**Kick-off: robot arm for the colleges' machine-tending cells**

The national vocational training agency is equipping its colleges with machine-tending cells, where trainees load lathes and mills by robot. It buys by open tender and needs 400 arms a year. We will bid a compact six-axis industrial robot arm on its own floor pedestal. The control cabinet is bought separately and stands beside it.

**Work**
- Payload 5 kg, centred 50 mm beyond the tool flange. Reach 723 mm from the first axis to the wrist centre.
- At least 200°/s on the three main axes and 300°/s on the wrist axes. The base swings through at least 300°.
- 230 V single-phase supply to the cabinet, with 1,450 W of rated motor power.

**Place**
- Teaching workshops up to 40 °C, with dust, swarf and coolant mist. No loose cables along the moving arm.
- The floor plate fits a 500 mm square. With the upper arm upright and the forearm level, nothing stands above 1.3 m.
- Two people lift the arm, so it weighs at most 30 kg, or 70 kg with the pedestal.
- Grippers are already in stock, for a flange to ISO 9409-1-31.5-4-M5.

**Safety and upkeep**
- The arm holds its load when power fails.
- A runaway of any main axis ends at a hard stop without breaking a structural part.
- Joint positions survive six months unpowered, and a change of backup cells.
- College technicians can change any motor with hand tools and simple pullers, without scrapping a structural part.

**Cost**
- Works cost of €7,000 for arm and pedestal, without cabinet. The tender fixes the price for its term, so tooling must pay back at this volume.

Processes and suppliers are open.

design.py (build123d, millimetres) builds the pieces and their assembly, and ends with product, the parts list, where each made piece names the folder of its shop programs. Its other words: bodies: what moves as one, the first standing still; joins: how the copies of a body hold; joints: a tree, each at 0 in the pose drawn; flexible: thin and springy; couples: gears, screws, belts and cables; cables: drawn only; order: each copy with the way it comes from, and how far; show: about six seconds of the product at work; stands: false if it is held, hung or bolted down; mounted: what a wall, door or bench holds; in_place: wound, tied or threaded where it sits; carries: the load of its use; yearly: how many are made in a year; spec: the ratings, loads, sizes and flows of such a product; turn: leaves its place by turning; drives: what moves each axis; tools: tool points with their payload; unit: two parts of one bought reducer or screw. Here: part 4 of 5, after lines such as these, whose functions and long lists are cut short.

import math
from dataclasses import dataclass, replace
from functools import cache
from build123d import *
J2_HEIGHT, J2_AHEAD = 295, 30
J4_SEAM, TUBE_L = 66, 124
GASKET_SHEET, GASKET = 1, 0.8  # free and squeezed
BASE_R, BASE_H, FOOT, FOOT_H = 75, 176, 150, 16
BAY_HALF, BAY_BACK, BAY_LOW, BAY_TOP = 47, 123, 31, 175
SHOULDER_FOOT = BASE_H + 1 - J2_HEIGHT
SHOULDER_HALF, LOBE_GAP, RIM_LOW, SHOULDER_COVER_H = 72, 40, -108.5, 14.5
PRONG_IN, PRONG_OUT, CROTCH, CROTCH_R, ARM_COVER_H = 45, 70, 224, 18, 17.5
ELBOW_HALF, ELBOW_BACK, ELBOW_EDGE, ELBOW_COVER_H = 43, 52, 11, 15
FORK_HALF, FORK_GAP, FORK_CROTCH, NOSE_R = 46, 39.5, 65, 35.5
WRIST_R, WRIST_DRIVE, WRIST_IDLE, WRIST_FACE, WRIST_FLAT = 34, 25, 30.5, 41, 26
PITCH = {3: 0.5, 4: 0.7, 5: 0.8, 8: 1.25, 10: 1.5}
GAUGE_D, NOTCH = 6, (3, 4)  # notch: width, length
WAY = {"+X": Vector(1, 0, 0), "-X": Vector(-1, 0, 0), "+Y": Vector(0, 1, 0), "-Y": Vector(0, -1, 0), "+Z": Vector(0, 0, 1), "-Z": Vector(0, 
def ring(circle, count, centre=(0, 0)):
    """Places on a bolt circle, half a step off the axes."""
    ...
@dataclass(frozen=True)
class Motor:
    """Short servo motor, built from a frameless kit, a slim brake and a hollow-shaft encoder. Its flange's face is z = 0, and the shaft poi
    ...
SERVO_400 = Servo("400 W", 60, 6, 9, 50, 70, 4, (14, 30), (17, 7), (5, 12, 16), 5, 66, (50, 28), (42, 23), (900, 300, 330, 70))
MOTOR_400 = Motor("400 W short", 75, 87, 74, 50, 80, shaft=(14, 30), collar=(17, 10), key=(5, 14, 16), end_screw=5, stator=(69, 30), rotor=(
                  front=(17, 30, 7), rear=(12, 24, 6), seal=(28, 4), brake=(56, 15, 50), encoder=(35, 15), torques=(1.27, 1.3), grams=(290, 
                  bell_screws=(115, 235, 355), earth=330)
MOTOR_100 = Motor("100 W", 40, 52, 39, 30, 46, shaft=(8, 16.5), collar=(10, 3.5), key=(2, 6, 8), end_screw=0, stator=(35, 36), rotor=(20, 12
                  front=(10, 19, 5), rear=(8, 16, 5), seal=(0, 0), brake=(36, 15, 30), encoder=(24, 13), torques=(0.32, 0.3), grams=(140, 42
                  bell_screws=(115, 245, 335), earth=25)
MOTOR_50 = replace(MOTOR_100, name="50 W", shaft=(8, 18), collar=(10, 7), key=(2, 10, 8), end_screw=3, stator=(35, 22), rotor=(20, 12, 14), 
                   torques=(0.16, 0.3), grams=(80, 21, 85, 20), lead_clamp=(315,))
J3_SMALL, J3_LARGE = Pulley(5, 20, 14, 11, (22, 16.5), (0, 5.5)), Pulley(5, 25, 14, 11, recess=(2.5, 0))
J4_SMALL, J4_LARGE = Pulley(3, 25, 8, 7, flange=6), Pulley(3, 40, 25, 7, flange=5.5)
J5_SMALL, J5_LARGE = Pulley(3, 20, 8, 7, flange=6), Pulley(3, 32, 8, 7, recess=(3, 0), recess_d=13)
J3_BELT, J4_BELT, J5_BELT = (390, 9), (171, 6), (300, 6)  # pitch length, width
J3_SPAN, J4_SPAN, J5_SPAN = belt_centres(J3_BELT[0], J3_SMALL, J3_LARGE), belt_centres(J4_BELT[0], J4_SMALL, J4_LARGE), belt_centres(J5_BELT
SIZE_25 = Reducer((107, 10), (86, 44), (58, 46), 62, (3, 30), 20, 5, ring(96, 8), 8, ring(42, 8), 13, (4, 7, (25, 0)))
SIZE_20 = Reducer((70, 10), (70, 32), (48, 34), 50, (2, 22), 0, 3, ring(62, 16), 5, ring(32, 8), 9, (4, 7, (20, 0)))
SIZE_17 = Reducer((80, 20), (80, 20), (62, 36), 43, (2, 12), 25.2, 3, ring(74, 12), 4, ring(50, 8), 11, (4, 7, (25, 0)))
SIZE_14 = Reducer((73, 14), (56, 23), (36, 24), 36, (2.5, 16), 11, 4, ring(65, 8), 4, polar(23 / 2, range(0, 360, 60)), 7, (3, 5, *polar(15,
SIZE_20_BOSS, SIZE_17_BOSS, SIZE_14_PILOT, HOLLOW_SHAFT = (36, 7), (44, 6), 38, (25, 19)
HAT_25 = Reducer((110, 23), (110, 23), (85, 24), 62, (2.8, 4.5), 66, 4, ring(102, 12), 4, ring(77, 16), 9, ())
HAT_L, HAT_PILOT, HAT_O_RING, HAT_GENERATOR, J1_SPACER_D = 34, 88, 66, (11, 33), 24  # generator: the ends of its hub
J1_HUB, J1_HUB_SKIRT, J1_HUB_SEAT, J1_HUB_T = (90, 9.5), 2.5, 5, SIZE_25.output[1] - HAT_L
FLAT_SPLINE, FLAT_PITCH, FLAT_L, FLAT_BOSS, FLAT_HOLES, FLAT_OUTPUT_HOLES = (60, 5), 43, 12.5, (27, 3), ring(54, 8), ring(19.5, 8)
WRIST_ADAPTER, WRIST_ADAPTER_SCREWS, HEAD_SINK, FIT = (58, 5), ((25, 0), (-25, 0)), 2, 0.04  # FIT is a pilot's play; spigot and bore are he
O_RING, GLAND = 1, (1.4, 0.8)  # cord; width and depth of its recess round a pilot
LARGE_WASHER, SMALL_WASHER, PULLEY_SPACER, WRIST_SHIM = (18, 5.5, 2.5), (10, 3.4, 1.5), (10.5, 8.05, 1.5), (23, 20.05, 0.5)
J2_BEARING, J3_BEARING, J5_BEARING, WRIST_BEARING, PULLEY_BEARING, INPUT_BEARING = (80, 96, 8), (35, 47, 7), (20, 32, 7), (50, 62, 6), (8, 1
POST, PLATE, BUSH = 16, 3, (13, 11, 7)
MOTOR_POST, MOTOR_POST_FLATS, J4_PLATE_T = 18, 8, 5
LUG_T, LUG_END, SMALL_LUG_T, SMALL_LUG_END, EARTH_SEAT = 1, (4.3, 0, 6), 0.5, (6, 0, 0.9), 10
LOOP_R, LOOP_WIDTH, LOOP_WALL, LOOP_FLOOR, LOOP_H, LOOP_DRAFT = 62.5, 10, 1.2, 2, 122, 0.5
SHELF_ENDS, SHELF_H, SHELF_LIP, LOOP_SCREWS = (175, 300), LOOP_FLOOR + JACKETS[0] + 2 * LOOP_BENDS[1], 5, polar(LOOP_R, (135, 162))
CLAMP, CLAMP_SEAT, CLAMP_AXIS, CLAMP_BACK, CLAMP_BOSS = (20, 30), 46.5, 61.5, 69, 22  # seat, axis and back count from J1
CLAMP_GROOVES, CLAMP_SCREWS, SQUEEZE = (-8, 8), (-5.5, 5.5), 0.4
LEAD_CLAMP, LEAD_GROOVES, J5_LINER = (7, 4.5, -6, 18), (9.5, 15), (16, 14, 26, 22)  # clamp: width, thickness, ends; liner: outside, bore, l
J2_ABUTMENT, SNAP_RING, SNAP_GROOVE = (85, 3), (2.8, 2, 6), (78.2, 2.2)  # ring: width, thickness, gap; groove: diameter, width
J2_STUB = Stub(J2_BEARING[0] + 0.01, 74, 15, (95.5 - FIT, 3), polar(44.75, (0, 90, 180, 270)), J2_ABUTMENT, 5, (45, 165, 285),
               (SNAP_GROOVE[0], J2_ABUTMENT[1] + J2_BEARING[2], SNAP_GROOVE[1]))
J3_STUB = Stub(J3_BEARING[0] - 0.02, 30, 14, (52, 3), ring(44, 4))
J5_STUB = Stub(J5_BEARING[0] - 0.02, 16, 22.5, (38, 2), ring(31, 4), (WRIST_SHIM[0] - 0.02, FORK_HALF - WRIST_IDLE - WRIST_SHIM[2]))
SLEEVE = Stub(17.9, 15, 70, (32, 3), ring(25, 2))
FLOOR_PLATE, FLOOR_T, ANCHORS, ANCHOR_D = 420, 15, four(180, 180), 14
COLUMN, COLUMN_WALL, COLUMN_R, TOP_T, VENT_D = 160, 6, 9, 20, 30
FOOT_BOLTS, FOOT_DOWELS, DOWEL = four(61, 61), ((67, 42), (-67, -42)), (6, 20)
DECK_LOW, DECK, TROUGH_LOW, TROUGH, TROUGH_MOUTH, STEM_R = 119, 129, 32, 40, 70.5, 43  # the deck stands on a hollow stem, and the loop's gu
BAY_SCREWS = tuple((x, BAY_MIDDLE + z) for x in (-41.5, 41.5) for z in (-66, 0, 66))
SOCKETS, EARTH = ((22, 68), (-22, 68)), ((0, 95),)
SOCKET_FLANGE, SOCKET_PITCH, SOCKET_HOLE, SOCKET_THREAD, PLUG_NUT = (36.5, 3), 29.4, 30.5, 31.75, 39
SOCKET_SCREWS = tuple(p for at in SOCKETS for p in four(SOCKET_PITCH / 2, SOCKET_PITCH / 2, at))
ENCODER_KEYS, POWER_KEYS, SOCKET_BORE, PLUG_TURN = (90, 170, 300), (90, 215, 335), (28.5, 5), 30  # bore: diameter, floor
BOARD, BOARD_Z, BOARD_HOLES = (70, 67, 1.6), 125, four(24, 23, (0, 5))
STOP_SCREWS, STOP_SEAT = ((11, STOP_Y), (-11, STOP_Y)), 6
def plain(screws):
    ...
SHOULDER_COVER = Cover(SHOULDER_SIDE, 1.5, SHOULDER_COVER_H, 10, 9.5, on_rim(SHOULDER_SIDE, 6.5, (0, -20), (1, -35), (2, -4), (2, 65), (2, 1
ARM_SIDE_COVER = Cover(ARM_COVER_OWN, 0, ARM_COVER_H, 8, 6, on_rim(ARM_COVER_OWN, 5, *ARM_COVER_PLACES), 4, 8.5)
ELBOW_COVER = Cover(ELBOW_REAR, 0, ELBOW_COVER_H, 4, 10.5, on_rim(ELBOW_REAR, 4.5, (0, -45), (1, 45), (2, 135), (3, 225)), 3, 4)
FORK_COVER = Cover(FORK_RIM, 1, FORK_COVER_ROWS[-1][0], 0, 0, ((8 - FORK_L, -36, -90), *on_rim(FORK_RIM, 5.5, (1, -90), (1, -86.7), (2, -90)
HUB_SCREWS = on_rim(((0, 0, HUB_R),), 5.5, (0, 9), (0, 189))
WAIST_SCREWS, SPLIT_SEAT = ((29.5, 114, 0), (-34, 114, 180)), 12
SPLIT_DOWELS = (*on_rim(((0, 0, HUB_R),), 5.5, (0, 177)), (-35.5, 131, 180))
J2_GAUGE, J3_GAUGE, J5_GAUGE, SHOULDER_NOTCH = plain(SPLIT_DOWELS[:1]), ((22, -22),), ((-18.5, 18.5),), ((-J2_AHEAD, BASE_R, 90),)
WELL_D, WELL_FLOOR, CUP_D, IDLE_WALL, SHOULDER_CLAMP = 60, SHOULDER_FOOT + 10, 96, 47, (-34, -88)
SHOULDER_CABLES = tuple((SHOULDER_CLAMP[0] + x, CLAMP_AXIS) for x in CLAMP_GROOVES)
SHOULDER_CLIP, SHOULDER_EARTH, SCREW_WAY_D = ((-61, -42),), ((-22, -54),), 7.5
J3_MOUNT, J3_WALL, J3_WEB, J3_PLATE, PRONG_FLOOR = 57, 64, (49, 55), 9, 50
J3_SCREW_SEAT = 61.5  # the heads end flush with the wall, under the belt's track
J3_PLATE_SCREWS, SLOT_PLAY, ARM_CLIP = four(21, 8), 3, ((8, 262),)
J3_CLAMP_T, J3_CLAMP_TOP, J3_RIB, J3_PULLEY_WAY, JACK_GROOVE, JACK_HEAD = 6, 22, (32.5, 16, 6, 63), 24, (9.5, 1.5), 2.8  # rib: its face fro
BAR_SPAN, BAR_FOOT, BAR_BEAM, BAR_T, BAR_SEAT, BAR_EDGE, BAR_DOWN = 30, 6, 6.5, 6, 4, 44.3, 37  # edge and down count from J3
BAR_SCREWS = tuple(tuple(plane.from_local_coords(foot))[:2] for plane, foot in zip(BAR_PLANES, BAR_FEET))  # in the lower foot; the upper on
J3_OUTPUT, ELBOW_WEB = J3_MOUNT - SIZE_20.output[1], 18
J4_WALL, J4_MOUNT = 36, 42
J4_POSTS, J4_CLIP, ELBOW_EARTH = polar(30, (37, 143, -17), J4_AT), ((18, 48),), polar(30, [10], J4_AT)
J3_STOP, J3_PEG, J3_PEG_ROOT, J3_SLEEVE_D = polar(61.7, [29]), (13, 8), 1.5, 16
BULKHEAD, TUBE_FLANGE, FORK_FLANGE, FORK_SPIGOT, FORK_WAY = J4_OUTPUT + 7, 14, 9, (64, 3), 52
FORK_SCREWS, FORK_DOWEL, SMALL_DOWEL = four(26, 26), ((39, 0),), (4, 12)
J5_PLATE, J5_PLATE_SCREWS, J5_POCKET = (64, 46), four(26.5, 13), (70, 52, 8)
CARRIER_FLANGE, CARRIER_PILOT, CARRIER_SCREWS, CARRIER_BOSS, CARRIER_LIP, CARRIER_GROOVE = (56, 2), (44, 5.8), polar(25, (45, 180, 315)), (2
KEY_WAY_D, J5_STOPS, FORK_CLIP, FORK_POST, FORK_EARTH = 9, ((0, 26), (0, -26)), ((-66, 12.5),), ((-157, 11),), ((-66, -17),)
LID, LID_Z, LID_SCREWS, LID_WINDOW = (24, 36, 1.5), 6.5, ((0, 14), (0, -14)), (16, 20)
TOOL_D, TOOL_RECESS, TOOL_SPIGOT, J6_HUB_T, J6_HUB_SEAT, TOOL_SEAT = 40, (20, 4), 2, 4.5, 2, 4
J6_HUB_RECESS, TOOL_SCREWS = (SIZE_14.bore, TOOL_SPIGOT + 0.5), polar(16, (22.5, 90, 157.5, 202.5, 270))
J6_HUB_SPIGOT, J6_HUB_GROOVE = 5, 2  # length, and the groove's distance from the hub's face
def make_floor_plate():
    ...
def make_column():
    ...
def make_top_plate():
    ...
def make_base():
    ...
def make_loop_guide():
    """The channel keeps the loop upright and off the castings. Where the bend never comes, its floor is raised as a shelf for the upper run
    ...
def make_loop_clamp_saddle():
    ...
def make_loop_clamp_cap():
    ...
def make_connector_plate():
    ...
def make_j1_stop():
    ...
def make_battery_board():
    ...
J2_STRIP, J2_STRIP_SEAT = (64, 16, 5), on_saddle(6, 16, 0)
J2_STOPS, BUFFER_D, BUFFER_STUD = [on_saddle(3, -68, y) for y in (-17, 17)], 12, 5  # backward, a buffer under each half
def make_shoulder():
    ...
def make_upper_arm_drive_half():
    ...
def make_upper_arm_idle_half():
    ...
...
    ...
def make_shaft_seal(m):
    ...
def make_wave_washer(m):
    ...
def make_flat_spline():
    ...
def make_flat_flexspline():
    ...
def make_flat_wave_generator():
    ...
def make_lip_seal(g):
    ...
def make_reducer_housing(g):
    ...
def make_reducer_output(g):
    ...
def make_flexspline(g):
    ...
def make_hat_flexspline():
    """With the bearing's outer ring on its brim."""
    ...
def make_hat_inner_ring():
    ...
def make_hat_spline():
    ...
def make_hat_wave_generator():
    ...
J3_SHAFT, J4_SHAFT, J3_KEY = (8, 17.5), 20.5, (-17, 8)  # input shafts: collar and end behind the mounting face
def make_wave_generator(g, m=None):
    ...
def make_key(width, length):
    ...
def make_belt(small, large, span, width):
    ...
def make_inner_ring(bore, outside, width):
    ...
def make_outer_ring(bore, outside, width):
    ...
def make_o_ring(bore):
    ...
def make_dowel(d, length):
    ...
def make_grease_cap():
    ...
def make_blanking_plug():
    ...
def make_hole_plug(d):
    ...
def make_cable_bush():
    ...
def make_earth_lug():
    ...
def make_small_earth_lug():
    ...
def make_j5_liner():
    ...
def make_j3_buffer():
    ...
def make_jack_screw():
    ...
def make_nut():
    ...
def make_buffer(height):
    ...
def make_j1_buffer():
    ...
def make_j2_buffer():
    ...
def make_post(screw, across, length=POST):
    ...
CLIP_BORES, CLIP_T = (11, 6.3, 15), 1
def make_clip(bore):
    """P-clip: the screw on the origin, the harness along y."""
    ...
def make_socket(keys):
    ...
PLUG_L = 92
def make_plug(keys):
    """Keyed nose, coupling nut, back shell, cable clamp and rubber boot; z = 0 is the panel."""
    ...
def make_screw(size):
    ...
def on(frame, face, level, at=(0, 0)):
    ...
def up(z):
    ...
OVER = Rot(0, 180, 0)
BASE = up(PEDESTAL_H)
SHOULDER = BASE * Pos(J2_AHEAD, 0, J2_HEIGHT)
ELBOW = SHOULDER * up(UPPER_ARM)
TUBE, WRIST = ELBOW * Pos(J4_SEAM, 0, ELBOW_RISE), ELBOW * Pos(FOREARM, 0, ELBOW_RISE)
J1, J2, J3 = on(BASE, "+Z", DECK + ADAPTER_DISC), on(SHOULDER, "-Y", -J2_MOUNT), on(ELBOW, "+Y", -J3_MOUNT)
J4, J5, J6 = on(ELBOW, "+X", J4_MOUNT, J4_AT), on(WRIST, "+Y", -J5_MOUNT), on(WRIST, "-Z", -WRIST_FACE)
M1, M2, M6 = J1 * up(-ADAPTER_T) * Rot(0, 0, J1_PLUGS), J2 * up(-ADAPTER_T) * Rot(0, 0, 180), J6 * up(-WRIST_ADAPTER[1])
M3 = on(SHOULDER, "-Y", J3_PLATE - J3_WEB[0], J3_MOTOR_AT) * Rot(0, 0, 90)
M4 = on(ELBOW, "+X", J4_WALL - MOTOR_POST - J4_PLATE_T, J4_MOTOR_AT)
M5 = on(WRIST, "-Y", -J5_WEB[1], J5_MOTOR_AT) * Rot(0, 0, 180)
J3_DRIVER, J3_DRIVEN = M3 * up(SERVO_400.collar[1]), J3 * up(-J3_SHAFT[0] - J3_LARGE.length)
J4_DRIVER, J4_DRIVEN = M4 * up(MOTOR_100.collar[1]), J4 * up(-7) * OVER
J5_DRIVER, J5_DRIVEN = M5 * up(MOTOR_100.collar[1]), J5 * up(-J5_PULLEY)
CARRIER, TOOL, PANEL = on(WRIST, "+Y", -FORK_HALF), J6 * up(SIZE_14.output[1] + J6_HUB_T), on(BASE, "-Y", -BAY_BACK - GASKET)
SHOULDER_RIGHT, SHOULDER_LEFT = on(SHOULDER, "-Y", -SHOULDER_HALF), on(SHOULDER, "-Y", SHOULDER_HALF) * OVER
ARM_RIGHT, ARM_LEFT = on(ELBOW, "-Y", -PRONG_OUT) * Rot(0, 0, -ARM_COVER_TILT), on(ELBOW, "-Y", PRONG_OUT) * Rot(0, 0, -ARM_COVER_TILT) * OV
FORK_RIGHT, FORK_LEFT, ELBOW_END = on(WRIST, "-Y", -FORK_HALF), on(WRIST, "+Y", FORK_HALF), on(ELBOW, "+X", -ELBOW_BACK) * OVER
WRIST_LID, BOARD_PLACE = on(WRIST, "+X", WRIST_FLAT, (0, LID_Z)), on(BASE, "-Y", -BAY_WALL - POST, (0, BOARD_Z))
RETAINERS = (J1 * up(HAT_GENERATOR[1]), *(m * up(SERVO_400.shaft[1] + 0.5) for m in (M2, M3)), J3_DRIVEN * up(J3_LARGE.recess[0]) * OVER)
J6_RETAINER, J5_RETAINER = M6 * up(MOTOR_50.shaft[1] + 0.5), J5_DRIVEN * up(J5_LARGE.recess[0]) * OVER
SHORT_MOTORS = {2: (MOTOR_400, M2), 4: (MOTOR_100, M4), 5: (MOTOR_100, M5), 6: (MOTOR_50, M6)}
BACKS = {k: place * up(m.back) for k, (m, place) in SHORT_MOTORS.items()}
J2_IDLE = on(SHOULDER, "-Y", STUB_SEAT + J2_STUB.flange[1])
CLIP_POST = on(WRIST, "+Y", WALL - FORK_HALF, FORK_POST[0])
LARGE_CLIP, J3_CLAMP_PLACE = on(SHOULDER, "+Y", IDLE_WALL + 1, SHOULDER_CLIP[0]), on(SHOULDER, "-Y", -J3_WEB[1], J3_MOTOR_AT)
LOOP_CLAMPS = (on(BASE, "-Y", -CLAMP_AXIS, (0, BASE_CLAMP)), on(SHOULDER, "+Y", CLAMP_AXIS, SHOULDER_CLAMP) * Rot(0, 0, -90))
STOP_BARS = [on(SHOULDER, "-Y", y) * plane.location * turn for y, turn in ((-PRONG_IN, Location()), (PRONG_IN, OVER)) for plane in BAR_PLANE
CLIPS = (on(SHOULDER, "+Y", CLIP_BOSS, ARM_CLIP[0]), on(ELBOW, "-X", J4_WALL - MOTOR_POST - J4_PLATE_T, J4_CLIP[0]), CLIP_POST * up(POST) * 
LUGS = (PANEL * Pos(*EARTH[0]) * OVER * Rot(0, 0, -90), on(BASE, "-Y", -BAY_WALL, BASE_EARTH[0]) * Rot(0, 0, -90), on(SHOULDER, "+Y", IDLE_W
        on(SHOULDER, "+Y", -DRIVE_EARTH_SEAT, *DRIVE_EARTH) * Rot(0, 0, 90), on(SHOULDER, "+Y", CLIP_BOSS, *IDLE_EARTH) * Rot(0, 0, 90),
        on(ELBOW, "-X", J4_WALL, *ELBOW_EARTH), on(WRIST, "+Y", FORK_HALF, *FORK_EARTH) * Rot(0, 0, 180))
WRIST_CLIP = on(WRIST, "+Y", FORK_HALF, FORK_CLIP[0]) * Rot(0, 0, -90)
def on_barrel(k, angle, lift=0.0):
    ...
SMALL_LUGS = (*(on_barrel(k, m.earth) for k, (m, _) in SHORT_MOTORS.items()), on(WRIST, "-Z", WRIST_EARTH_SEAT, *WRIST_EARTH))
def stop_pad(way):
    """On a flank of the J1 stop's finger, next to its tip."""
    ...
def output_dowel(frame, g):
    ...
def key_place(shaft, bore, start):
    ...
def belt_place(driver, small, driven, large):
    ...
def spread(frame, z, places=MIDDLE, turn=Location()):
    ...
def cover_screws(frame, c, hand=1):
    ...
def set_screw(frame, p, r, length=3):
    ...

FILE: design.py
# Each fastening: its screws, the body that they belong to, and their places.
# Cap screws are grade 12.9 and button screws 10.9; all but the earth screws get threadlocker, which also seals through holes and has no join
# Tightening torques in N m: M3 2, M4 4, M5 9, M8 28, M10 50; the J5 carrier's M3 1; the J4 motor's posts and their M4 1.2; on gaskets, plastics and the board M3 0.4 and M4 0.8
FASTENINGS = {
    "foot": ("ISO4762 M10x30", "base", spread(BASE, FOOT_H, FOOT_BOLTS)),
    "J1 stop": ("ISO4762 M5x22", "base", spread(BASE, BASE_H + STOP_SEAT, STOP_SCREWS)),
    "loop guide": ("ISO7380 M3x8", "base", spread(BASE, TROUGH + LOOP_FLOOR, LOOP_SCREWS)),
    **{f"{owner} clamp": ("ISO4762 M4x30", owner, spread(place, CLAMP_BACK - CLAMP_AXIS, [(x, 0) for x in CLAMP_SCREWS])) for owner, place in zip(("base", "shoulder"), LOOP_CLAMPS)},
    "board": ("ISO7380 M4x8", "base", spread(BOARD_PLACE, BOARD[2], BOARD_HOLES)),
    "panel": ("ISO7380 M4x12", "base", spread(PANEL, PLATE, BAY_SCREWS)),
    "earth": ("ISO7380 M4x8", "base", spread(PANEL, PLATE, EARTH)),
    "base earth": ("ISO7380 M4x8", "base", spread(LUGS[1], LUG_T)),
    "shoulder earth": ("ISO7380 M4x8", "shoulder", spread(LUGS[2], LUG_T)),
    **{f"{name} earth": ("ISO7380 M4x6", owner, spread(lug, LUG_T))
       for (name, owner), lug in zip((("drive half", "upper arm"), ("idle half", "upper arm"), ("elbow", "elbow"), ("fork", "forearm")), LUGS[3:])},
    "wrist earth": ("ISO7380 M3x5", "wrist", spread(SMALL_LUGS[-1], SMALL_LUG_T)),
    "sockets": ("ISO7380 M3x6", "base", spread(PANEL, PLATE + SOCKET_FLANGE[1], SOCKET_SCREWS)),
    "J1 motor": ("ISO4762 M4x12", "base", spread(M1, -SERVO_400.flange, ring(SERVO_400.circle, 4), OVER)),
    "J1 shaft": ("ISO4762 M5x22", "J1 rotor", spread(RETAINERS[0], LARGE_WASHER[2])),
    "J1 reducer": ("ISO4762 M4x35", "base", spread(J1, HAT_25.flange[1], HAT_25.holes)),
    "J1 hub": ("ISO4762 M4x12", "shoulder", spread(J1, HAT_L + J1_HUB_SEAT, HAT_25.output_holes)),
    "J1 output": ("ISO4762 M8x16", "shoulder", spread(BASE, J2_HEIGHT + WELL_FLOOR, SIZE_25.output_holes)),
    "J2 reducer": ("ISO4762 M5x22", "upper arm", spread(J2, SIZE_25.flange[1], SIZE_25.holes)),
    "J2 output": ("ISO4762 M8x16", "shoulder", spread(SHOULDER_RIGHT, 0, SIZE_25.output_holes)),
    "J2 motor": ("ISO4762 M3x10", "upper arm", spread(M2, -MOTOR_400.flange, ring(MOTOR_400.circle, 4), OVER)),
    **{f"J{k} {name}": (size, owner, places) for (k, (m, _)), owner in zip(SHORT_MOTORS.items(), ("upper arm", "elbow", "forearm", "wrist"))
       for name, size, places in (("bell", "ISO7380 M3x6", [on_barrel(k, angle) for angle in m.bell_screws]), ("earth", "ISO7380 M3x6", [on_barrel(k, m.earth, SMALL_LUG_T)]),
                                  ("brake", "ISO7380 M3x20", spread(BACKS[k], -m.brake[1] - m.tether, m.brake_screws, OVER)))},
    **{f"J{k} encoder": ("ISO7380 M3x8", f"J{k} rotor", spread(place, m.tail - m.hub_floor + PLAY, turn=OVER)) for k, (m, place) in SHORT_MOTORS.items()},
    "J2 shaft": ("ISO4762 M5x12", "J2 rotor", spread(RETAINERS[1], LARGE_WASHER[2])),
    "J2 stub": ("ISO7380 M3x8", "upper arm", spread(J2_IDLE, 0, J2_STUB.holes, OVER)),
    "shoulder clip": ("ISO7380 M3x6", "shoulder", spread(LARGE_CLIP, CLIP_T)),
    "right shoulder cover": ("ISO4762 M4x12", "shoulder", cover_screws(SHOULDER_RIGHT, SHOULDER_COVER)),
    "left shoulder cover": ("ISO4762 M4x12", "shoulder", cover_screws(SHOULDER_LEFT, SHOULDER_COVER, -1)),
    **{name: (size, "upper arm", [on(SHOULDER, "+Y", SPLIT_SEAT, at) for at in plain(places)])
       for name, size, places in (("hub front", "ISO4762 M4x20", HUB_SCREWS[:1]), ("hub rear", "ISO4762 M4x20", HUB_SCREWS[1:]), ("waist", "ISO4762 M5x22", WAIST_SCREWS))},
    "J3 motor": ("ISO4762 M4x12", "upper arm", spread(M3, -SERVO_400.flange, ring(SERVO_400.circle, 4), OVER)),
    "J3 plate": ("ISO4762 M4x18", "upper arm", spread(J3_CLAMP_PLACE, J3_CLAMP_T, J3_PLATE_SCREWS)),
    **{f"{hand} stop bars": ("ISO7380 M3x10", "upper arm", [on(SHOULDER, face, way * (PRONG_IN + BAR_T - BAR_SEAT), at) for at in BAR_SCREWS])
       for hand, face, way in (("right", "+Y", -1), ("left", "-Y", 1))},
    "J3 shaft": ("ISO4762 M5x12", "J3 rotor", spread(RETAINERS[2], LARGE_WASHER[2])),
    "J3 input": ("ISO4762 M5x12", "J3 input", spread(RETAINERS[3], LARGE_WASHER[2])),
    "J3 reducer": ("ISO4762 M3x12", "upper arm", spread(J3, J3_MOUNT - J3_SCREW_SEAT, SIZE_20.holes, OVER)),
    "J3 output": ("ISO4762 M5x12", "elbow", spread(J3, J3_MOUNT - ELBOW_WEB, SIZE_20.output_holes)),
    "J3 stub": ("ISO4762 M3x8", "upper arm", spread(on(ELBOW, "+Y", PRONG_FLOOR), J3_STUB.flange[1], J3_STUB.holes)),
    "arm clip": ("ISO7380 M3x6", "upper arm", spread(CLIPS[0], CLIP_T)),
    "right arm cover": ("ISO4762 M4x16", "upper arm", cover_screws(ARM_RIGHT, ARM_SIDE_COVER)),
    "left arm cover": ("ISO4762 M4x16", "upper arm", cover_screws(ARM_LEFT, ARM_SIDE_COVER)),
    "J4 reducer": ("ISO4762 M3x25", "elbow", spread(J4, SIZE_17.flange[1], SIZE_17.holes)),
    "J4 motor": ("ISO4762 M3x10", "elbow", spread(M4, -MOTOR_100.flange, ring(MOTOR_100.circle, 4), OVER)),
    "J4 plate": ("ISO7380 M4x12", "elbow", spread(on(ELBOW, "+X", J4_WALL), -MOTOR_POST - J4_PLATE_T, J4_POSTS, OVER)),
    "J4 shaft": ("ISO4026 M3x3", "J4 rotor", set_screw(J4_DRIVER, J4_SMALL, J4_SMALL.bore / 2)),
    "J4 input": ("ISO4026 M3x5", "J4 input", set_screw(J4_DRIVEN, J4_LARGE, J4_LARGE.bore / 2 - 0.5, 5)),
    "elbow clip": ("ISO7380 M3x6", "elbow", spread(CLIPS[1], CLIP_T)),
    "elbow cover": ("ISO4762 M3x10", "elbow", cover_screws(ELBOW_END, ELBOW_COVER)),
    "J4 output": ("ISO4762 M4x16", "forearm", spread(on(TUBE, "+X", BULKHEAD), 0, SIZE_17.output_holes)),
    "sleeve": ("ISO4762 M3x8", "forearm", spread(on(TUBE, "+X", BULKHEAD), SLEEVE.flange[1], SLEEVE.holes)),
    "fork": ("ISO4762 M5x22", "forearm", spread(on(TUBE, "+X", TUBE_L), FORK_FLANGE, FORK_SCREWS)),
    "J5 reducer": ("ISO7380 M3x12", "forearm", spread(FORK_RIGHT, -CARRIER_FLANGE[1], FLAT_HOLES)),
    "carrier": ("ISO7380 M3x5", "forearm", spread(FORK_RIGHT, 0, CARRIER_SCREWS)),
    "J5 motor": ("ISO4762 M3x8", "forearm", spread(M5, -MOTOR_100.flange, ring(MOTOR_100.circle, 4), OVER)),
    "J5 plate": ("ISO7380 M3x8", "forearm", spread(M5, PLATE, J5_PLATE_SCREWS)),
    "J5 shaft": ("ISO4026 M3x3", "J5 rotor", set_screw(J5_DRIVER, J5_SMALL, J5_SMALL.bore / 2)),
    "J5 input": ("ISO7380 M3x8", "J5 input", spread(J5_RETAINER, SMALL_WASHER[2])),
    "J5 stub": ("ISO7380 M3x8", "forearm", spread(FORK_LEFT, J5_STUB.flange[1], J5_STUB.holes)),
    "forearm clip": ("ISO7380 M3x6", "forearm", spread(CLIPS[2], CLIP_T)),
    "wrist clip": ("ISO7380 M3x6", "forearm", spread(WRIST_CLIP, CLIP_T)),
    "right forearm cover": ("ISO4762 M3x10", "forearm", cover_screws(FORK_RIGHT, FORK_COVER)),
    "left forearm cover": ("ISO4762 M3x10", "forearm", cover_screws(FORK_LEFT, FORK_COVER)),
    "J5 output": ("ISO4762 M4x10", "wrist", spread(J5, FLAT_L - FLAT_BOSS[1], FLAT_OUTPUT_HOLES, OVER)),
    "J6 adapter": ("ISO7380 M3x8", "wrist", spread(J6, -HEAD_SINK, WRIST_ADAPTER_SCREWS)),
    "J6 motor": ("ISO4762 M3x8", "wrist", spread(M6, -MOTOR_50.flange, ring(MOTOR_50.circle, 4), OVER)),
    "J6 shaft": ("ISO7380 M3x8", "J6 rotor", spread(J6_RETAINER, SMALL_WASHER[2])),
    "J6 reducer": ("ISO7380 M4x20", "wrist", spread(J6, SIZE_14.flange[1], SIZE_14.holes)),
    "lid": ("ISO7380 M3x6", "wrist", spread(WRIST_LID, GASKET + LID[2], LID_SCREWS)),
    "J6 leads": ("ISO7380 M3x10", "wrist", [on_barrel(6, *MOTOR_50.lead_clamp, LEAD_CLAMP[1])]),
    "J6 hub": ("ISO7380 M4x8", "flange", spread(TOOL, J6_HUB_SEAT - J6_HUB_T, SIZE_14.output_holes)),
    "tool flange": ("ISO4762 M3x8", "flange", spread(TOOL, TOOL_SEAT, TOOL_SCREWS)),
}


def screws(size):
    return [place * make_screw(size) for kind, _, places in FASTENINGS.values() if kind == size for place in places]


def screw_piece(size):
    standard, thread = size.split()
    return {"ISO4762": "Cap screw ", "ISO7380": "Button screw ", "ISO4026": "Set screw "}[standard] + thread


def screws_of(fastening):
    size = FASTENINGS[fastening][0]
    owners = [name for name, (kind, _, places) in FASTENINGS.items() if kind == size for _ in places]
    return [f"{screw_piece(size)}-{k}" for k, name in enumerate(owners, 1) if name == fastening]


def copies(piece, places):
    return [place * piece for place in places]


if __name__ == "__main__":
    large_motors, small_motors, small_backs, in_gland = (M1, M3), (M4, M5), [BACKS[k] for k in (4, 5, 6)], up(GLAND[1] / 2)
    large_front, small_fronts = M2 * up(-Motor.wall), [m * up(-Motor.wall) for m in (M4, M5, M6)]
    large_rear, *small_rears = [back * up(Motor.lip + Motor.spring) for back in BACKS.values()]
    by_reducer, by_wrist = J5 * up(FLAT_L - INPUT_BEARING[2]), J5 * up(RING_FLOOR)
    idle_j2, idle_j3, idle_j5 = on(SHOULDER, "+Y", LOBE_GAP), on(ELBOW, "+Y", ELBOW_HALF - J3_BEARING[2]), on(WRIST, "+Y", WRIST_IDLE - J5_BEARING[2])
    assembly = Compound(children=[
        Location() * make_floor_plate(),  # Floor plate-1
        up(FLOOR_T) * make_column(),  # Column-1
        BASE * up(-TOP_T) * make_top_plate(),  # Top plate-1
        *copies(make_dowel(*DOWEL), spread(BASE, -12, FOOT_DOWELS)),  # Dowel 6x20
        BASE * make_base(),  # Base-1
        BASE * up(BASE_H) * make_dust_ring(),  # Dust ring-1
        BASE * up(TROUGH) * make_loop_guide(),  # Loop guide-1
        *copies(make_loop_clamp_saddle(), [place * OVER for place in LOOP_CLAMPS]),  # Loop clamp saddle
        *copies(make_loop_clamp_cap(), LOOP_CLAMPS),  # Loop clamp cap
        BASE * up(BASE_H) * make_j1_stop(),  # J1 stop-1
        *copies(make_j1_buffer(), [stop_pad(1), stop_pad(-1)]),  # J1 buffer
        *copies(make_post(4, 7), spread(BOARD_PLACE, -POST, BOARD_HOLES)),  # Post
        *copies(make_post(4, MOTOR_POST_FLATS, MOTOR_POST), [on(ELBOW, "-X", J4_WALL, at) for at in J4_POSTS]),  # Motor post
        BOARD_PLACE * make_battery_board(),  # Battery board-1
        PANEL * up(-GASKET) * make_bay_gasket(),  # Bay gasket-1
        PANEL * make_connector_plate(),  # Connector plate-1
        PANEL * Pos(*SOCKETS[1], PLATE) * make_socket(POWER_KEYS),  # Socket-1
        PANEL * Pos(*SOCKETS[1], PLATE) * Rot(0, 0, PLUG_TURN) * make_plug(POWER_KEYS),  # Plug-1
        PANEL * Pos(*SOCKETS[0], PLATE) * make_socket(ENCODER_KEYS),  # Signal socket-1
        PANEL * Pos(*SOCKETS[0], PLATE) * Rot(0, 0, PLUG_TURN) * make_plug(ENCODER_KEYS),  # Signal plug-1
        SHOULDER * make_shoulder(),  # Shoulder-1
        *copies(make_shoulder_gasket(), [SHOULDER_RIGHT, SHOULDER_LEFT * up(GASKET_SHEET) * OVER]),  # Shoulder gasket
        SHOULDER_RIGHT * up(GASKET) * make_right_shoulder_cover(),  # Right shoulder cover-1
        SHOULDER_LEFT * up(GASKET) * make_left_shoulder_cover(),  # Left shoulder cover-1
        SHOULDER * make_upper_arm_drive_half(),  # Upper arm drive half-1
        SHOULDER * make_upper_arm_idle_half(),  # Upper arm idle half-1
        *copies(make_upper_arm_gasket(), [ARM_RIGHT, ARM_LEFT]),  # Upper arm gasket
        *copies(make_upper_arm_cover(), [ARM_RIGHT * up(GASKET), ARM_LEFT * up(GASKET)]),  # Upper arm cover
        ELBOW * make_elbow(),  # Elbow-1
        *copies(make_j3_buffer(), [on(ELBOW, face, way * (ELBOW_HALF + J3_PEG_ROOT), *J3_STOP) for face, way in (("-Y", -1), ("+Y", 1))]),  # J3 buffer
        *copies(make_j3_stop_bar(), STOP_BARS),  # J3 stop bar
        ELBOW_END * make_elbow_gasket(),  # Elbow gasket-1
        ELBOW_END * up(GASKET) * make_elbow_cover(),  # Elbow cover-1
        TUBE * make_forearm_tube(),  # Forearm tube-1
        *copies(make_dowel(*SMALL_DOWEL), [on(TUBE, "+X", TUBE_L - 7, FORK_DOWEL[0]), *map(output_dowel, (J1, J2, J3, J4), (SIZE_25, SIZE_25, SIZE_20, SIZE_17))]),  # Dowel 4x12
        output_dowel(J6, SIZE_14) * make_dowel(SIZE_14.dowel[0], 16),  # Dowel 3x16-1
        *copies(make_dowel(*DOWEL), [on(SHOULDER, "+Y", -DOWEL[1] / 2, at) for at in plain(SPLIT_DOWELS)]),  # Pull dowel
        *copies(make_hole_plug(GAUGE_D), [on(SHOULDER, "+Y", IDLE_WALL + 1, *J2_GAUGE), on(ELBOW, "+Y", PRONG_FLOOR + 1, *J3_GAUGE), on(WRIST, "+Y", FORK_HALF, *J5_GAUGE)]),  # Gauge hole stopper
        on(SHOULDER, "+Y", IDLE_WALL + 1, HUB_SCREWS[1][:2]) * make_hole_plug(SCREW_WAY_D),  # Access hole stopper-1
        WRIST * make_forearm_fork(),  # Forearm fork-1
        *copies(make_blanking_plug(), [on(WRIST, "+X", -FORK_CROTCH, at) for at in FORK_SCREWS]),  # Blanking plug
        *copies(make_forearm_gasket(), [FORK_RIGHT, FORK_LEFT]),  # Forearm gasket
        FORK_RIGHT * up(GASKET) * make_forearm_cover(),  # Forearm cover-1
        FORK_LEFT * up(GASKET) * make_left_forearm_cover(),  # Left forearm cover-1
        WRIST * make_wrist_body(),  # Wrist body-1
        WRIST_LID * make_wrist_gasket(),  # Wrist gasket-1
        WRIST_LID * up(GASKET) * make_wrist_lid(),  # Wrist lid-1
        BACKS[6] * up(Motor.bell / 2) * Rot(0, 0, *MOTOR_50.lead_clamp) * make_j6_lead_clamp(),  # J6 lead clamp-1
        TOOL * up(-J6_HUB_T) * make_j6_hub(),  # J6 hub-1
        TOOL * make_tool_flange(),  # Tool flange-1
        *copies(make_buffer(5), [*(SHOULDER * seat.location for seat in J2_STOPS), *(on(WRIST, "+X", -FORK_CROTCH, at) for at in J5_STOPS)]),  # Stop buffer
        SHOULDER * J2_STRIP_SEAT.location * make_j2_buffer(),  # J2 buffer-1
        *copies(make_stator(SERVO_400), large_motors),  # Stator 400 W
        *copies(make_rotor(SERVO_400), large_motors),  # Rotor 400 W
        *copies(make_brake(SERVO_400), [m * up(-SERVO_400.stator) for m in large_motors]),  # Brake 400 W
        *copies(make_encoder(SERVO_400), [m * up(-SERVO_400.stator - SERVO_400.brake[1]) for m in large_motors]),  # Encoder 400 W
        M2 * make_j2_motor_housing(),  # J2 motor housing-1
        *copies(make_belt_motor_housing(), small_motors),  # Belt motor housing
        M6 * make_j6_motor_housing(),  # J6 motor housing-1
        M2 * make_j2_motor_shaft(),  # J2 motor shaft-1
        *copies(make_belt_motor_shaft(), small_motors),  # Belt motor shaft
        M6 * make_j6_motor_shaft(),  # J6 motor shaft-1
        M2 * up(MOTOR_400.stator_top) * OVER * make_kit_stator(MOTOR_400),  # Stator 400 W short-1
        *copies(make_kit_stator(MOTOR_100), [m * up(MOTOR_100.stator_top) * OVER for m in small_motors]),  # Stator 100 W
        M6 * up(MOTOR_50.stator_top) * OVER * make_kit_stator(MOTOR_50),  # Stator 50 W-1
        M2 * up(MOTOR_400.rotor_top) * OVER * washer(*MOTOR_400.rotor),  # Rotor 400 W short-1
        *copies(washer(*MOTOR_100.rotor), [m * up(MOTOR_100.rotor_top) * OVER for m in small_motors]),  # Rotor 100 W
        M6 * up(MOTOR_50.rotor_top) * OVER * washer(*MOTOR_50.rotor),  # Rotor 50 W-1
        M2 * up(MOTOR_400.nose) * OVER * make_shaft_seal(MOTOR_400),  # Large shaft seal-1
        M6 * up(MOTOR_50.nose) * OVER * make_shaft_seal(MOTOR_50),  # Small shaft seal-1
        large_front * make_inner_ring(*MOTOR_400.front),  # Large front bearing inner ring-1
        large_front * make_outer_ring(*MOTOR_400.front),  # Large front bearing outer ring-1
        large_rear * make_inner_ring(*MOTOR_400.rear),  # Large rear bearing inner ring-1
        large_rear * make_outer_ring(*MOTOR_400.rear),  # Large rear bearing outer ring-1
        *copies(make_inner_ring(*MOTOR_100.front), small_fronts),  # Small front bearing inner ring
        *copies(make_outer_ring(*MOTOR_100.front), small_fronts),  # Small front bearing outer ring
        *copies(make_inner_ring(*MOTOR_100.rear), small_rears),  # Small rear bearing inner ring
        *copies(make_outer_ring(*MOTOR_100.rear), small_rears),  # Small rear bearing outer ring
        BACKS[2] * up(Motor.lip) * make_wave_washer(MOTOR_400),  # Large wave washer-1
        *copies(make_wave_washer(MOTOR_100), [back * up(Motor.lip) for back in small_backs]),  # Small wave washer
        BACKS[2] * make_large_end_bell(),  # Large end bell-1
        *copies(make_small_end_bell(), small_backs),  # Small end bell
        BACKS[2] * make_slim_brake(MOTOR_400),  # Large brake-1
        BACKS[2] * make_brake_disc(MOTOR_400),  # Large brake disc-1
        *copies(make_slim_brake(MOTOR_100), small_backs),  # Small brake
        *copies(make_brake_disc(MOTOR_100), small_backs),  # Small brake disc
        BACKS[2] * up(-MOTOR_400.brake[1]) * make_hollow_encoder(MOTOR_400),  # Large encoder-1
        BACKS[2] * up(-MOTOR_400.brake[1]) * make_encoder_disc(MOTOR_400),  # Large encoder disc-1
        *copies(make_hollow_encoder(MOTOR_100), [back * up(-MOTOR_100.brake[1]) for back in small_backs]),  # Small encoder
        *copies(make_encoder_disc(MOTOR_100), [back * up(-MOTOR_100.brake[1]) for back in small_backs]),  # Small encoder disc
        *copies(make_key(5, SERVO_400.key[2]), [key_place(place, 14, m.key[1]) for m, place in ((SERVO_400, M1), SHORT_MOTORS[2], (SERVO_400, M3))]),  # Key 5x16
        key_place(J3, 14, J3_KEY[0]) * make_key(5, J3_KEY[1]),  # Key 5x8-1
        *copies(make_key(2, MOTOR_100.key[2]), [key_place(place, 8, m.key[1]) for m, place in map(SHORT_MOTORS.get, (4, 5, 6))]),  # Key 2x8
        key_place(J5, 8, J5_KEY[0]) * make_key(2, J5_KEY[1]),  # Key 2x5-1

        J1 * make_hat_spline(),  # Circular spline 25 R100-1
        J1 * make_hat_inner_ring(),  # Output ring 25 R100-1
        J1 * make_hat_flexspline(),  # Flexspline 25 R100-1
        M1 * up(ADAPTER_T) * make_hat_wave_generator(),  # Wave generator 25 R100-1
        J1 * make_lip_seal(HAT_25),  # Lip seal 25 R100-1
        M1 * up(SERVO_400.collar[1]) * make_j1_spacer(),  # J1 spacer-1
        J1 * up(HAT_L) * make_j1_hub(),  # J1 hub-1
        J2 * make_reducer_housing(SIZE_25),  # Circular spline 25 R120-1
        J2 * make_reducer_output(SIZE_25),  # Output ring 25 R120-1
        J2 * make_flexspline(SIZE_25),  # Flexspline 25 R120-1
        M2 * up(ADAPTER_T) * make_wave_generator(SIZE_25, MOTOR_400),  # Wave generator 25 R120-1
        J2 * make_lip_seal(SIZE_25),  # Lip seal 25 R120-1
        J3 * make_reducer_housing(SIZE_20),  # Circular spline 20-1
        J3 * make_reducer_output(SIZE_20),  # Output ring 20-1
        J3 * make_flexspline(SIZE_20),  # Flexspline 20-1
        J3 * make_wave_generator(SIZE_20),  # Wave generator 20-1
        J3 * make_lip_seal(SIZE_20),  # Lip seal 20-1
        J4 * make_reducer_housing(SIZE_17),  # Circular spline 17-1
        J4 * make_reducer_output(SIZE_17),  # Output ring 17-1
        J4 * make_flexspline(SIZE_17),  # Flexspline 17-1
        J4 * make_wave_generator(SIZE_17),  # Wave generator 17-1
        J4 * make_lip_seal(SIZE_17),  # Lip seal 17-1
        J5 * make_flat_spline(),  # Circular spline 17 flat-1
        J5 * make_flat_flexspline(),  # Flexspline 17 flat-1
        J5 * make_flat_wave_generator(),  # Wave generator 17 flat-1
        J5 * make_j5_ring(),  # J5 ring-1
        J5 * make_j5_input_shaft(),  # J5 input shaft-1
        by_wrist * make_inner_ring(*WRIST_BEARING),  # Wrist bearing inner ring-1
        by_wrist * make_outer_ring(*WRIST_BEARING),  # Wrist bearing outer ring-1
        *copies(make_o_ring(CARRIER_PILOT[0]), (J5 * OVER * in_gland, J5 * up(FLAT_SPLINE[1]) * in_gland)),  # Spline O-ring
        CARRIER * up(CARRIER_GROOVE + GLAND[0] / 2) * make_o_ring(CARRIER_PILOT[0] - 2 * O_RING),  # Carrier O-ring-1
        CARRIER * OVER * washer(*PULLEY_SPACER),  # Pulley spacer-1
        on(WRIST, "+Y", WRIST_IDLE) * washer(*WRIST_SHIM),  # Wrist shim-1
        J6 * make_reducer_housing(SIZE_14),  # Circular spline 14-1
        J6 * make_reducer_output(SIZE_14),  # Output ring 14-1
        J6 * make_flexspline(SIZE_14),  # Flexspline 14-1
        M6 * up(WRIST_ADAPTER[1]) * make_wave_generator(SIZE_14, MOTOR_50),  # Wave generator 14-1
        J6 * make_lip_seal(SIZE_14),  # Lip seal 14-1
        J1 * in_gland * make_o_ring(HAT_PILOT),  # Brim O-ring-1
        J1 * up(HAT_L) * OVER * in_gland * make_o_ring(HAT_O_RING),  # Hub O-ring-1
        J2 * in_gland * make_o_ring(SIZE_25.spline),  # Large O-ring-1
        J6 * in_gland * make_o_ring(SIZE_14_PILOT),  # Small O-ring-1
        *copies(make_o_ring(SERVO_400.pilot), (M1 * in_gland, M2 * in_gland)),  # Large pilot O-ring
        M6 * in_gland * make_o_ring(MOTOR_50.pilot),  # Small pilot O-ring-1
        TOOL * up(-J6_HUB_T - J6_HUB_GROOVE - GLAND[0] / 2) * make_o_ring(SIZE_14.bore - 2 * O_RING),  # J6 hub O-ring-1
        *copies(make_grease_cap(), (J1 * up(SIZE_25.output[1]), J2 * up(SIZE_25.output[1]))),  # Grease cap
        M1 * make_j1_adapter(),  # J1 adapter-1
        M2 * make_motor_adapter(),  # Motor adapter-1
        M6 * make_j6_adapter(),  # J6 adapter-1
        *copies(make_large_retainer(), RETAINERS),  # Large retainer
        *copies(make_small_retainer(), (J6_RETAINER, J5_RETAINER)),  # Small retainer
        M3 * Rot(0, 0, 90) * make_j3_motor_plate(),  # J3 motor plate-1
        J3_CLAMP_PLACE * make_j3_clamp_plate(),  # J3 clamp plate-1
        on(J3_CLAMP_PLACE, "+Y", J3_RIB[0] - JACK_HEAD, *JACK_THREAD.at) * make_jack_screw(),  # Jack screw-1
        on(J3_CLAMP_PLACE, "+Y", J3_CLAMP_TOP, *JACK_THREAD.at) * make_nut(),  # Jack nut-1
        on(ELBOW, "+X", J4_WALL - MOTOR_POST - J4_PLATE_T) * make_j4_motor_plate(),  # J4 motor plate-1
        M5 * make_j5_motor_plate(),  # J5 motor plate-1
        J3_DRIVER * make_j3_motor_pulley(),  # J3 motor pulley-1
        J3_DRIVEN * make_j3_reducer_pulley(),  # J3 reducer pulley-1
        J4_DRIVER * make_j4_motor_pulley(),  # J4 motor pulley-1
        J4_DRIVEN * make_j4_reducer_pulley(),  # J4 reducer pulley-1
        J5_DRIVER * make_j5_motor_pulley(),  # J5 motor pulley-1
        J5_DRIVEN * make_j5_reducer_pulley(),  # J5 reducer pulley-1
        belt_place(J3_DRIVER, J3_SMALL, J3_DRIVEN, J3_LARGE) * make_belt(J3_SMALL, J3_LARGE, J3_SPAN, J3_BELT[1]),  # J3 belt-1
        belt_place(J4_DRIVER, J4_SMALL, J4_DRIVEN, J4_LARGE) * make_belt(J4_SMALL, J4_LARGE, J4_SPAN, J4_BELT[1]),  # J4 belt-1
        belt_place(J5_DRIVER, J5_SMALL, J5_DRIVEN, J5_LARGE) * make_belt(J5_SMALL, J5_LARGE, J5_SPAN, J5_BELT[1]),  # J5 belt-1
        CARRIER * make_j5_bearing_carrier(),  # J5 bearing carrier-1
        CARRIER * make_inner_ring(*PULLEY_BEARING),  # Pulley bearing inner ring-1
        CARRIER * make_outer_ring(*PULLEY_BEARING),  # Pulley bearing outer ring-1
        by_reducer * make_inner_ring(*INPUT_BEARING),  # Input bearing inner ring-1
        by_reducer * make_outer_ring(*INPUT_BEARING),  # Input bearing outer ring-1
        idle_j2 * make_inner_ring(*J2_BEARING),  # J2 bearing inner ring-1
        idle_j2 * make_outer_ring(*J2_BEARING),  # J2 bearing outer ring-1
        idle_j3 * make_inner_ring(*J3_BEARING),  # J3 bearing inner ring-1
        idle_j3 * make_outer_ring(*J3_BEARING),  # J3 bearing outer ring-1
        idle_j5 * make_inner_ring(*J5_BEARING),  # J5 bearing inner ring-1
        idle_j5 * make_outer_ring(*J5_BEARING),  # J5 bearing outer ring-1
        J2_IDLE * make_j2_stub(),  # J2 stub-1
        J2_IDLE * up(-J2_STUB.groove[1] - SNAP_RING[1]) * make_j2_snap_ring(),  # J2 snap ring-1
        J2_IDLE * up(-J2_STUB.length) * make_harness_guide(),  # Harness guide-1
        on(ELBOW, "+Y", PRONG_FLOOR) * make_j3_stub(),  # J3 stub-1
        FORK_LEFT * make_j5_stub(),  # J5 stub-1
        FORK_LEFT * up(J5_STUB.flange[1]) * make_j5_liner(),  # J5 liner-1
        on(TUBE, "+X", BULKHEAD) * make_cable_sleeve(),  # Cable sleeve-1
        *copies(make_clip(CLIP_BORES[0]), CLIPS),  # Harness clip
        LARGE_CLIP * make_clip(CLIP_BORES[2]),  # Large harness clip-1
        CLIP_POST * make_post(3, 5.5),  # Clip post-1
        *copies(make_earth_lug(), LUGS),  # Earth lug
        *copies(make_small_earth_lug(), SMALL_LUGS),  # Small earth lug
        LUGS[0] * up(LUG_T) * Rot(0, 0, 30) * make_nut(),  # Earth nut-1
        WRIST_CLIP * make_clip(CLIP_BORES[1]),  # Small harness clip-1
        *copies(make_cable_bush(), spread(SHOULDER, SHOULDER_FOOT, SHOULDER_CABLES)),  # Cable bush
        *screws("ISO4762 M10x30"),  # Cap screw M10x30
        *screws("ISO4762 M8x16"),  # Cap screw M8x16
        *screws("ISO4762 M5x22"),  # Cap screw M5x22
        *screws("ISO4762 M5x12"),  # Cap screw M5x12
        *screws("ISO4762 M4x35"),  # Cap screw M4x35
        *screws("ISO4762 M4x30"),  # Cap screw M4x30
        *screws("ISO4762 M4x20"),  # Cap screw M4x20
        *screws("ISO4762 M4x18"),  # Cap screw M4x18
        *screws("ISO4762 M4x16"),  # Cap screw M4x16
        *screws("ISO4762 M4x12"),  # Cap screw M4x12
        *screws("ISO4762 M4x10"),  # Cap screw M4x10
        *screws("ISO4762 M3x25"),  # Cap screw M3x25
        *screws("ISO4762 M3x12"),  # Cap screw M3x12
        *screws("ISO4762 M3x10"),  # Cap screw M3x10
        *screws("ISO4762 M3x8"),  # Cap screw M3x8
        *screws("ISO7380 M4x20"),  # Button screw M4x20
        *screws("ISO7380 M4x12"),  # Button screw M4x12
        *screws("ISO7380 M4x8"),  # Button screw M4x8
        *screws("ISO7380 M4x6"),  # Button screw M4x6
        *screws("ISO7380 M3x20"),  # Button screw M3x20
        *screws("ISO7380 M3x12"),  # Button screw M3x12
        *screws("ISO7380 M3x10"),  # Button screw M3x10
        *screws("ISO7380 M3x8"),  # Button screw M3x8
        *screws("ISO7380 M3x6"),  # Button screw M3x6
        *screws("ISO7380 M3x5"),  # Button screw M3x5
        *screws("ISO4026 M3x5"),  # Set screw M3x5
        *screws("ISO4026 M3x3"),  # Set screw M3x3
    ])


# ================================================================ the product
# The castings are A356-T6, heat-treated outside the shop before machining
YELLOW, BLACK, CAST, BAR, MILD, NBR = "#eeb022 paint", "#14171c paint", "aluminium A356", "aluminium 6061-T6", "mild steel S235", "rubber NBR"
MADE = (
    (MILD, BLACK, ("Floor plate", "Column", "Top plate")),
    ("structural steel S355", BLACK, ("J1 stop",)),
    ("structural steel S355", YELLOW, ("J3 stop bar",)),
    ("structural steel S355", "zinc steel", ("J3 clamp plate",)),
    (CAST, BLACK, ("Base",)),
    ("aluminium 5052-H32", BLACK, ("Connector plate",)),
    ("aluminium 5052-H32", YELLOW, ("Wrist lid",)),
    (CAST, YELLOW, ("Shoulder", "Right shoulder cover", "Left shoulder cover", "Upper arm drive half", "Upper arm idle half", "Upper arm cover",
                    "Elbow", "Elbow cover", "Forearm tube", "Forearm fork", "Forearm cover", "Left forearm cover", "Wrist body")),
    (NBR, "black rubber", ("Bay gasket", "Shoulder gasket", "Upper arm gasket", "Elbow gasket", "Forearm gasket", "Wrist gasket", "Harness guide")),
    ("felt", "black felt", ("Dust ring",)),
    ("steel C45", "blackened steel", ("Tool flange", "J2 stub", "J3 stub", "J5 stub", "J5 ring", "J1 hub", "J1 spacer", "J6 hub")),
    ("alloy steel 42CrMo4", "steel", ("J2 motor shaft", "Belt motor shaft", "J6 motor shaft", "J5 input shaft")),
    (BAR, "aluminium", ("J2 motor housing", "Belt motor housing", "J6 motor housing", "Large end bell", "Small end bell", "J4 motor plate")),
    (MILD, "zinc steel", ("J5 motor plate", "Large retainer", "Small retainer")),
    (BAR, "aluminium", ("J1 adapter", "Motor adapter", "J6 adapter", "J3 motor plate", "J5 bearing carrier", *(f"{j} {end} pulley" for j in ("J3", "J4", "J5") for end in ("motor", "reducer")))),
    ("acetal (POM)", "white plastic", ("Cable sleeve",)),
    ("PA6", "white plastic", ("Loop guide",)),
    ("PA12", "white plastic", ("Loop clamp saddle", "Loop clamp cap", "J6 lead clamp")),
    ("FR4", "green plastic", ("Battery board",)),
)
MOTOR_PARTS, REDUCER_PARTS = ("Stator", "Rotor", "Brake", "Encoder"), ("Circular spline", "Lip seal", "Output ring", "Flexspline", "Wave generator")
REDUCERS = {  # grams in the order of REDUCER_PARTS
    "25 R100": (HAT_25, "size 25 high-torque hat type, 100:1, 258 N m of running tilt", (270, 3, 390, 520, 130)),
    "25 R120": (SIZE_25, "size 25 high-torque, 120:1", (1020, 2, 260, 31, 190)),
    "20": (SIZE_20, "size 20 high-torque with input shaft, 80:1", (570, 1.5, 165, 19, 140)),
    "17": (SIZE_17, "size 17 with hollow input shaft, 50:1", (440, 1.5, 420, 9, 130)),
    "14": (SIZE_14, "size 14, 50:1", (410, 0.7, 56, 9, 45)),
}
# For each axis, the link that houses the drive and the link on its output; the J2 drive rides in the upper arm's hub.
CARRIERS = (("base", "shoulder"), ("upper arm", "shoulder"), ("upper arm", "elbow"), ("elbow", "forearm"), ("forearm", "wrist"), ("wrist", "flange"))
SHAFT_SEALS = {2: "Large shaft seal-1", 6: "Small shaft seal-1"}
POWER_INSERT = "MIL-DTL-26482 insert 20-39, key position N, 600 V, 37 size 20 contacts of 7.5 A and 2 size 16 of 13 A"
SIGNAL_INSERT = "MIL-DTL-26482 insert 20-27, key position W, 27 size 20 contacts"


def motor(k):
    """Copies of the motor of axis k, in the order of MOTOR_PARTS."""
    m, n = ((SERVO_400, 1), (MOTOR_400, 1), (SERVO_400, 2), (MOTOR_100, 1), (MOTOR_100, 2), (MOTOR_50, 1))[k - 1]
    parts = [f"{part} {m.name}-{n}" for part in MOTOR_PARTS]
    return parts[:2] + fittings(k, "brake", "encoder") if k in SHORT_MOTORS else parts


def fittings(k, *parts):
    """Copies in the short motor of axis k."""
    kind, n, size, copy = {2: ("J2", 1, "Large", 1), 4: ("Belt", 1, "Small", 1), 5: ("Belt", 2, "Small", 2), 6: ("J6", 1, "Small", 3)}[k]
    return [f"{kind} motor {part}-{n}" if part in ("housing", "shaft") else f"{size} {part}-{copy}" for part in parts]


def motor_lug(k):
    return f"Small earth lug-{list(SHORT_MOTORS).index(k) + 1}"


def motor_case(k):
    own = [*fittings(k, "housing", "end bell", "wave washer", "front bearing outer ring", "rear bearing outer ring"), motor_lug(k)] if k in SHORT_MOTORS else []
    return [motor(k)[0], *motor(k)[2:], *own]


def motor_rotor(k):
    own = fittings(k, "shaft", "brake disc", "encoder disc", "front bearing inner ring", "rear bearing inner ring") if k in SHORT_MOTORS else []
    return [motor(k)[1], *own]


def motor_joins(k):
    housing, shaft, bell, outer, *inner = fittings(k, "housing", "shaft", "end bell", "front bearing outer ring", "front bearing inner ring", "rear bearing inner ring")
    return [[motor(k)[0], housing, "glue"], [motor(k)[1], shaft, "glue"], [bell, housing, "press"], [outer, housing, "press"], *([each, shaft, "press"] for each in inner)]


def reducer(k):
    parts = [f"{part} {('25 R100-1', '25 R120-1', '20-1', '17-1', '17 flat-1', '14-1')[k - 1]}" for part in REDUCER_PARTS]
    if k == 1:
        parts[0], parts[3] = parts[3], parts[0]
    return [parts[0], *reversed(bearing("Wrist")), *parts[3:]] if k == 5 else parts


def bearing(name):
    return [f"{name} bearing inner ring-1", f"{name} bearing outer ring-1"]


def numbered(name, *numbers):
    return [f"{name}-{n}" for n in numbers]


def thread(d, start, end, at=(0, 0), male=False, pitch=None):
    return {"male": male, "d": d, "pitch": pitch or PITCH[d], "from": [*at, start], "to": [*at, end]}


def bought(name, finish, material, grams, *threads):
    return {"bought": name, "finish": finish, "material": material, "grams": grams, **({"threads": list(threads)} if threads else {})}


def motor_pieces(m):
    name = f"AC servo motor 200 V {m.name}, {m.frame} frame, with 24 V spring-applied brake and 17-bit multi-turn absolute encoder"
    tapped = [thread(m.end_screw, m.shaft[1], m.shaft[1] - 2.5 * m.end_screw - 0.5)]
    finishes = ("dark grey paint", "steel", "blackened steel", "#b02018 plastic")
    return {f"{part} {m.name}": bought(name, finish, "steel", grams, *tapped * (part == "Rotor")) for part, finish, grams in zip(MOTOR_PARTS, finishes, m.grams)}


def kit_pieces(m):
    name = f"frameless servo motor kit 200 V {m.name}, {m.torques[0]} N m, potted stator {m.stator[0]} x {m.stator[1]}"
    return {f"{part} {m.name}": bought(name, "steel", "steel", grams) for part, grams in zip(MOTOR_PARTS[:2], m.grams)}


def fitting_pieces(size, m):
    brake = f"slim spring-applied brake 24 V, {m.torques[1]} N m, {m.brake[0]} across"
    encoder = f"encoder 5 V, 17-bit multi-turn absolute, {m.encoder[0]} across, blind hollow shaft for a central screw, on a spring plate"
    return {f"{size} brake": bought(brake, "blackened steel", "steel", 0.9 * m.grams[2]), f"{size} brake disc": bought(brake, "steel", "steel", 0.1 * m.grams[2]),
            f"{size} encoder": bought(encoder, "#b02018 plastic", "aluminium", 0.8 * m.grams[3]), f"{size} encoder disc": bought(encoder, "steel", "steel", 0.2 * m.grams[3]),
            f"{size} wave washer": bought(f"wave washer for a bearing of {m.rear[1]}, 1.2 high when free", "steel", "spring steel", 0.2)}


def reducer_pieces(size):
    g, kind, masses = REDUCERS[size]
    threads = {"Output ring": [thread(g.output_screw, g.output[1], g.output[1] - g.output_thread, at) for at in g.output_holes],
               "Circular spline": [thread(g.screw, 0, 3 * g.screw, at) for at in g.holes if g is SIZE_20],
               "Wave generator": [thread(5, -J3_SHAFT[1], 13 - J3_SHAFT[1])] * (g is SIZE_20)}
    if g is HAT_25:
        threads = {"Circular spline": [thread(g.output_screw, HAT_L, HAT_L - g.output_thread, at) for at in g.output_holes]}
    looks = (("blackened steel", "steel"), ("black rubber", NBR), ("steel", "steel"), ("steel", "steel"), ("steel", "steel"))
    return {f"{part} {size}": bought(f"strain wave reducer {kind}, with cross-roller output", *look, grams, *threads.get(part, ())) for part, look, grams in zip(REDUCER_PARTS, looks, masses)}


def bearing_pieces(name, kind, grams):
    return {f"{name} bearing {part} ring": bought(kind, "steel", "steel", round(grams * share, 1)) for part, share in (("inner", 0.4), ("outer", 0.6))}


def body(name, *others):
    """A body's copies: those given, its screws, and the parts of motors and reducers that it carries."""
    own = [*others, *(copy for each, (_, owner, _) in FASTENINGS.items() if owner == name for copy in screws_of(each))]
    for k, (housed, driven) in enumerate(CARRIERS, 1):
        own += [*motor_case(k), *reducer(k)[:2]] * (name == housed) + reducer(k)[2:4] * (name == driven)
    return {name: own}


def hinge(name, carrier, moved, place, axis, *span):
    return {"name": name, "type": "hinge", "on": carrier, "moves": moved, "at": list(place.position), "axis": list(WAY[axis]), **({"range": list(span)} if span else {})}


def put(names, way=None, travel=150):
    names = [names] if isinstance(names, str) else list(names)
    return {"put": names, **({"from": list(WAY.get(way) if isinstance(way, str) else way), "travel": travel} if way is not None else {})}


def led(names, *path):
    return {**put(names), "path": [list(move) for move in path]}


def fasten(name, travel=150):
    return put(screws_of(name), FASTENINGS[name][2][0].z_axis.direction, travel)


def fasten_each(name):
    return [put(screw, place.z_axis.direction, 40) for screw, place in zip(screws_of(name), FASTENINGS[name][2])]


def group(name, *steps):
    return {"group": name, "steps": list(steps)}


def keyed_motor(k, place, key):
    if k not in SHORT_MOTORS:
        return put(motor(k)), put(key, place.x_axis.direction, 40)
    front, rear = place.z_axis.direction, -place.z_axis.direction
    return (group(f"J{k} armature", put(fittings(k, "shaft")), put(motor(k)[1], rear),
                  put(fittings(k, "front bearing inner ring", "front bearing outer ring"), front), put(fittings(k, "rear bearing inner ring", "rear bearing outer ring"), rear)),
            put(fittings(k, "housing")), put(motor(k)[0], rear), put(f"@J{k} armature", rear), put(fittings(k, "wave washer"), rear), put(fittings(k, "end bell"), rear),
            *fasten_each(f"J{k} bell"), put(motor_lug(k), FASTENINGS[f"J{k} earth"][2][0].z_axis.direction, 40), *fasten_each(f"J{k} earth"),
            put(fittings(k, "brake", "brake disc"), rear), put(fittings(k, "encoder", "encoder disc"), rear), fasten(f"J{k} encoder"), fasten(f"J{k} brake"),
            *(put(seal, front) for axis, seal in SHAFT_SEALS.items() if axis == k), put(key, place.x_axis.direction, 40))


def closing(gasket_copy, cover_copy, fastening, way):
    return put(gasket_copy, way), put(cover_copy, way), fasten(fastening)


def cable(d, *legs):
    """legs: (body, frame, points); the cable runs smoothly through the points."""
    spots = [(name, (frame * Pos(p)).position) for name, frame, points in legs for p in points]
    runs = [(b - a) / (b - a).length ** 2 for (_, a), (_, b) in zip(spots, spots[1:])]
    ways = [runs[0], *(a + b for a, b in zip(runs, runs[1:])), runs[-1]]
    return {"d": d, "finish": "black rubber", "through": [[name, list(p), list(way.normalized())] for (name, p), way in zip(spots, ways)]}


SOCKET_END, PLUG_END = 14 - BAY_BACK - GASKET - PLATE, -BAY_BACK - GASKET - PLATE - PLUG_L
LINKS = {"base": BASE, "shoulder": SHOULDER, "upper arm": SHOULDER, "elbow": ELBOW, "forearm": WRIST, "wrist": WRIST}
LOOP_TURN = 346  # where the loop's bend begins as drawn; it travels half as far as J1, from 306 to 476
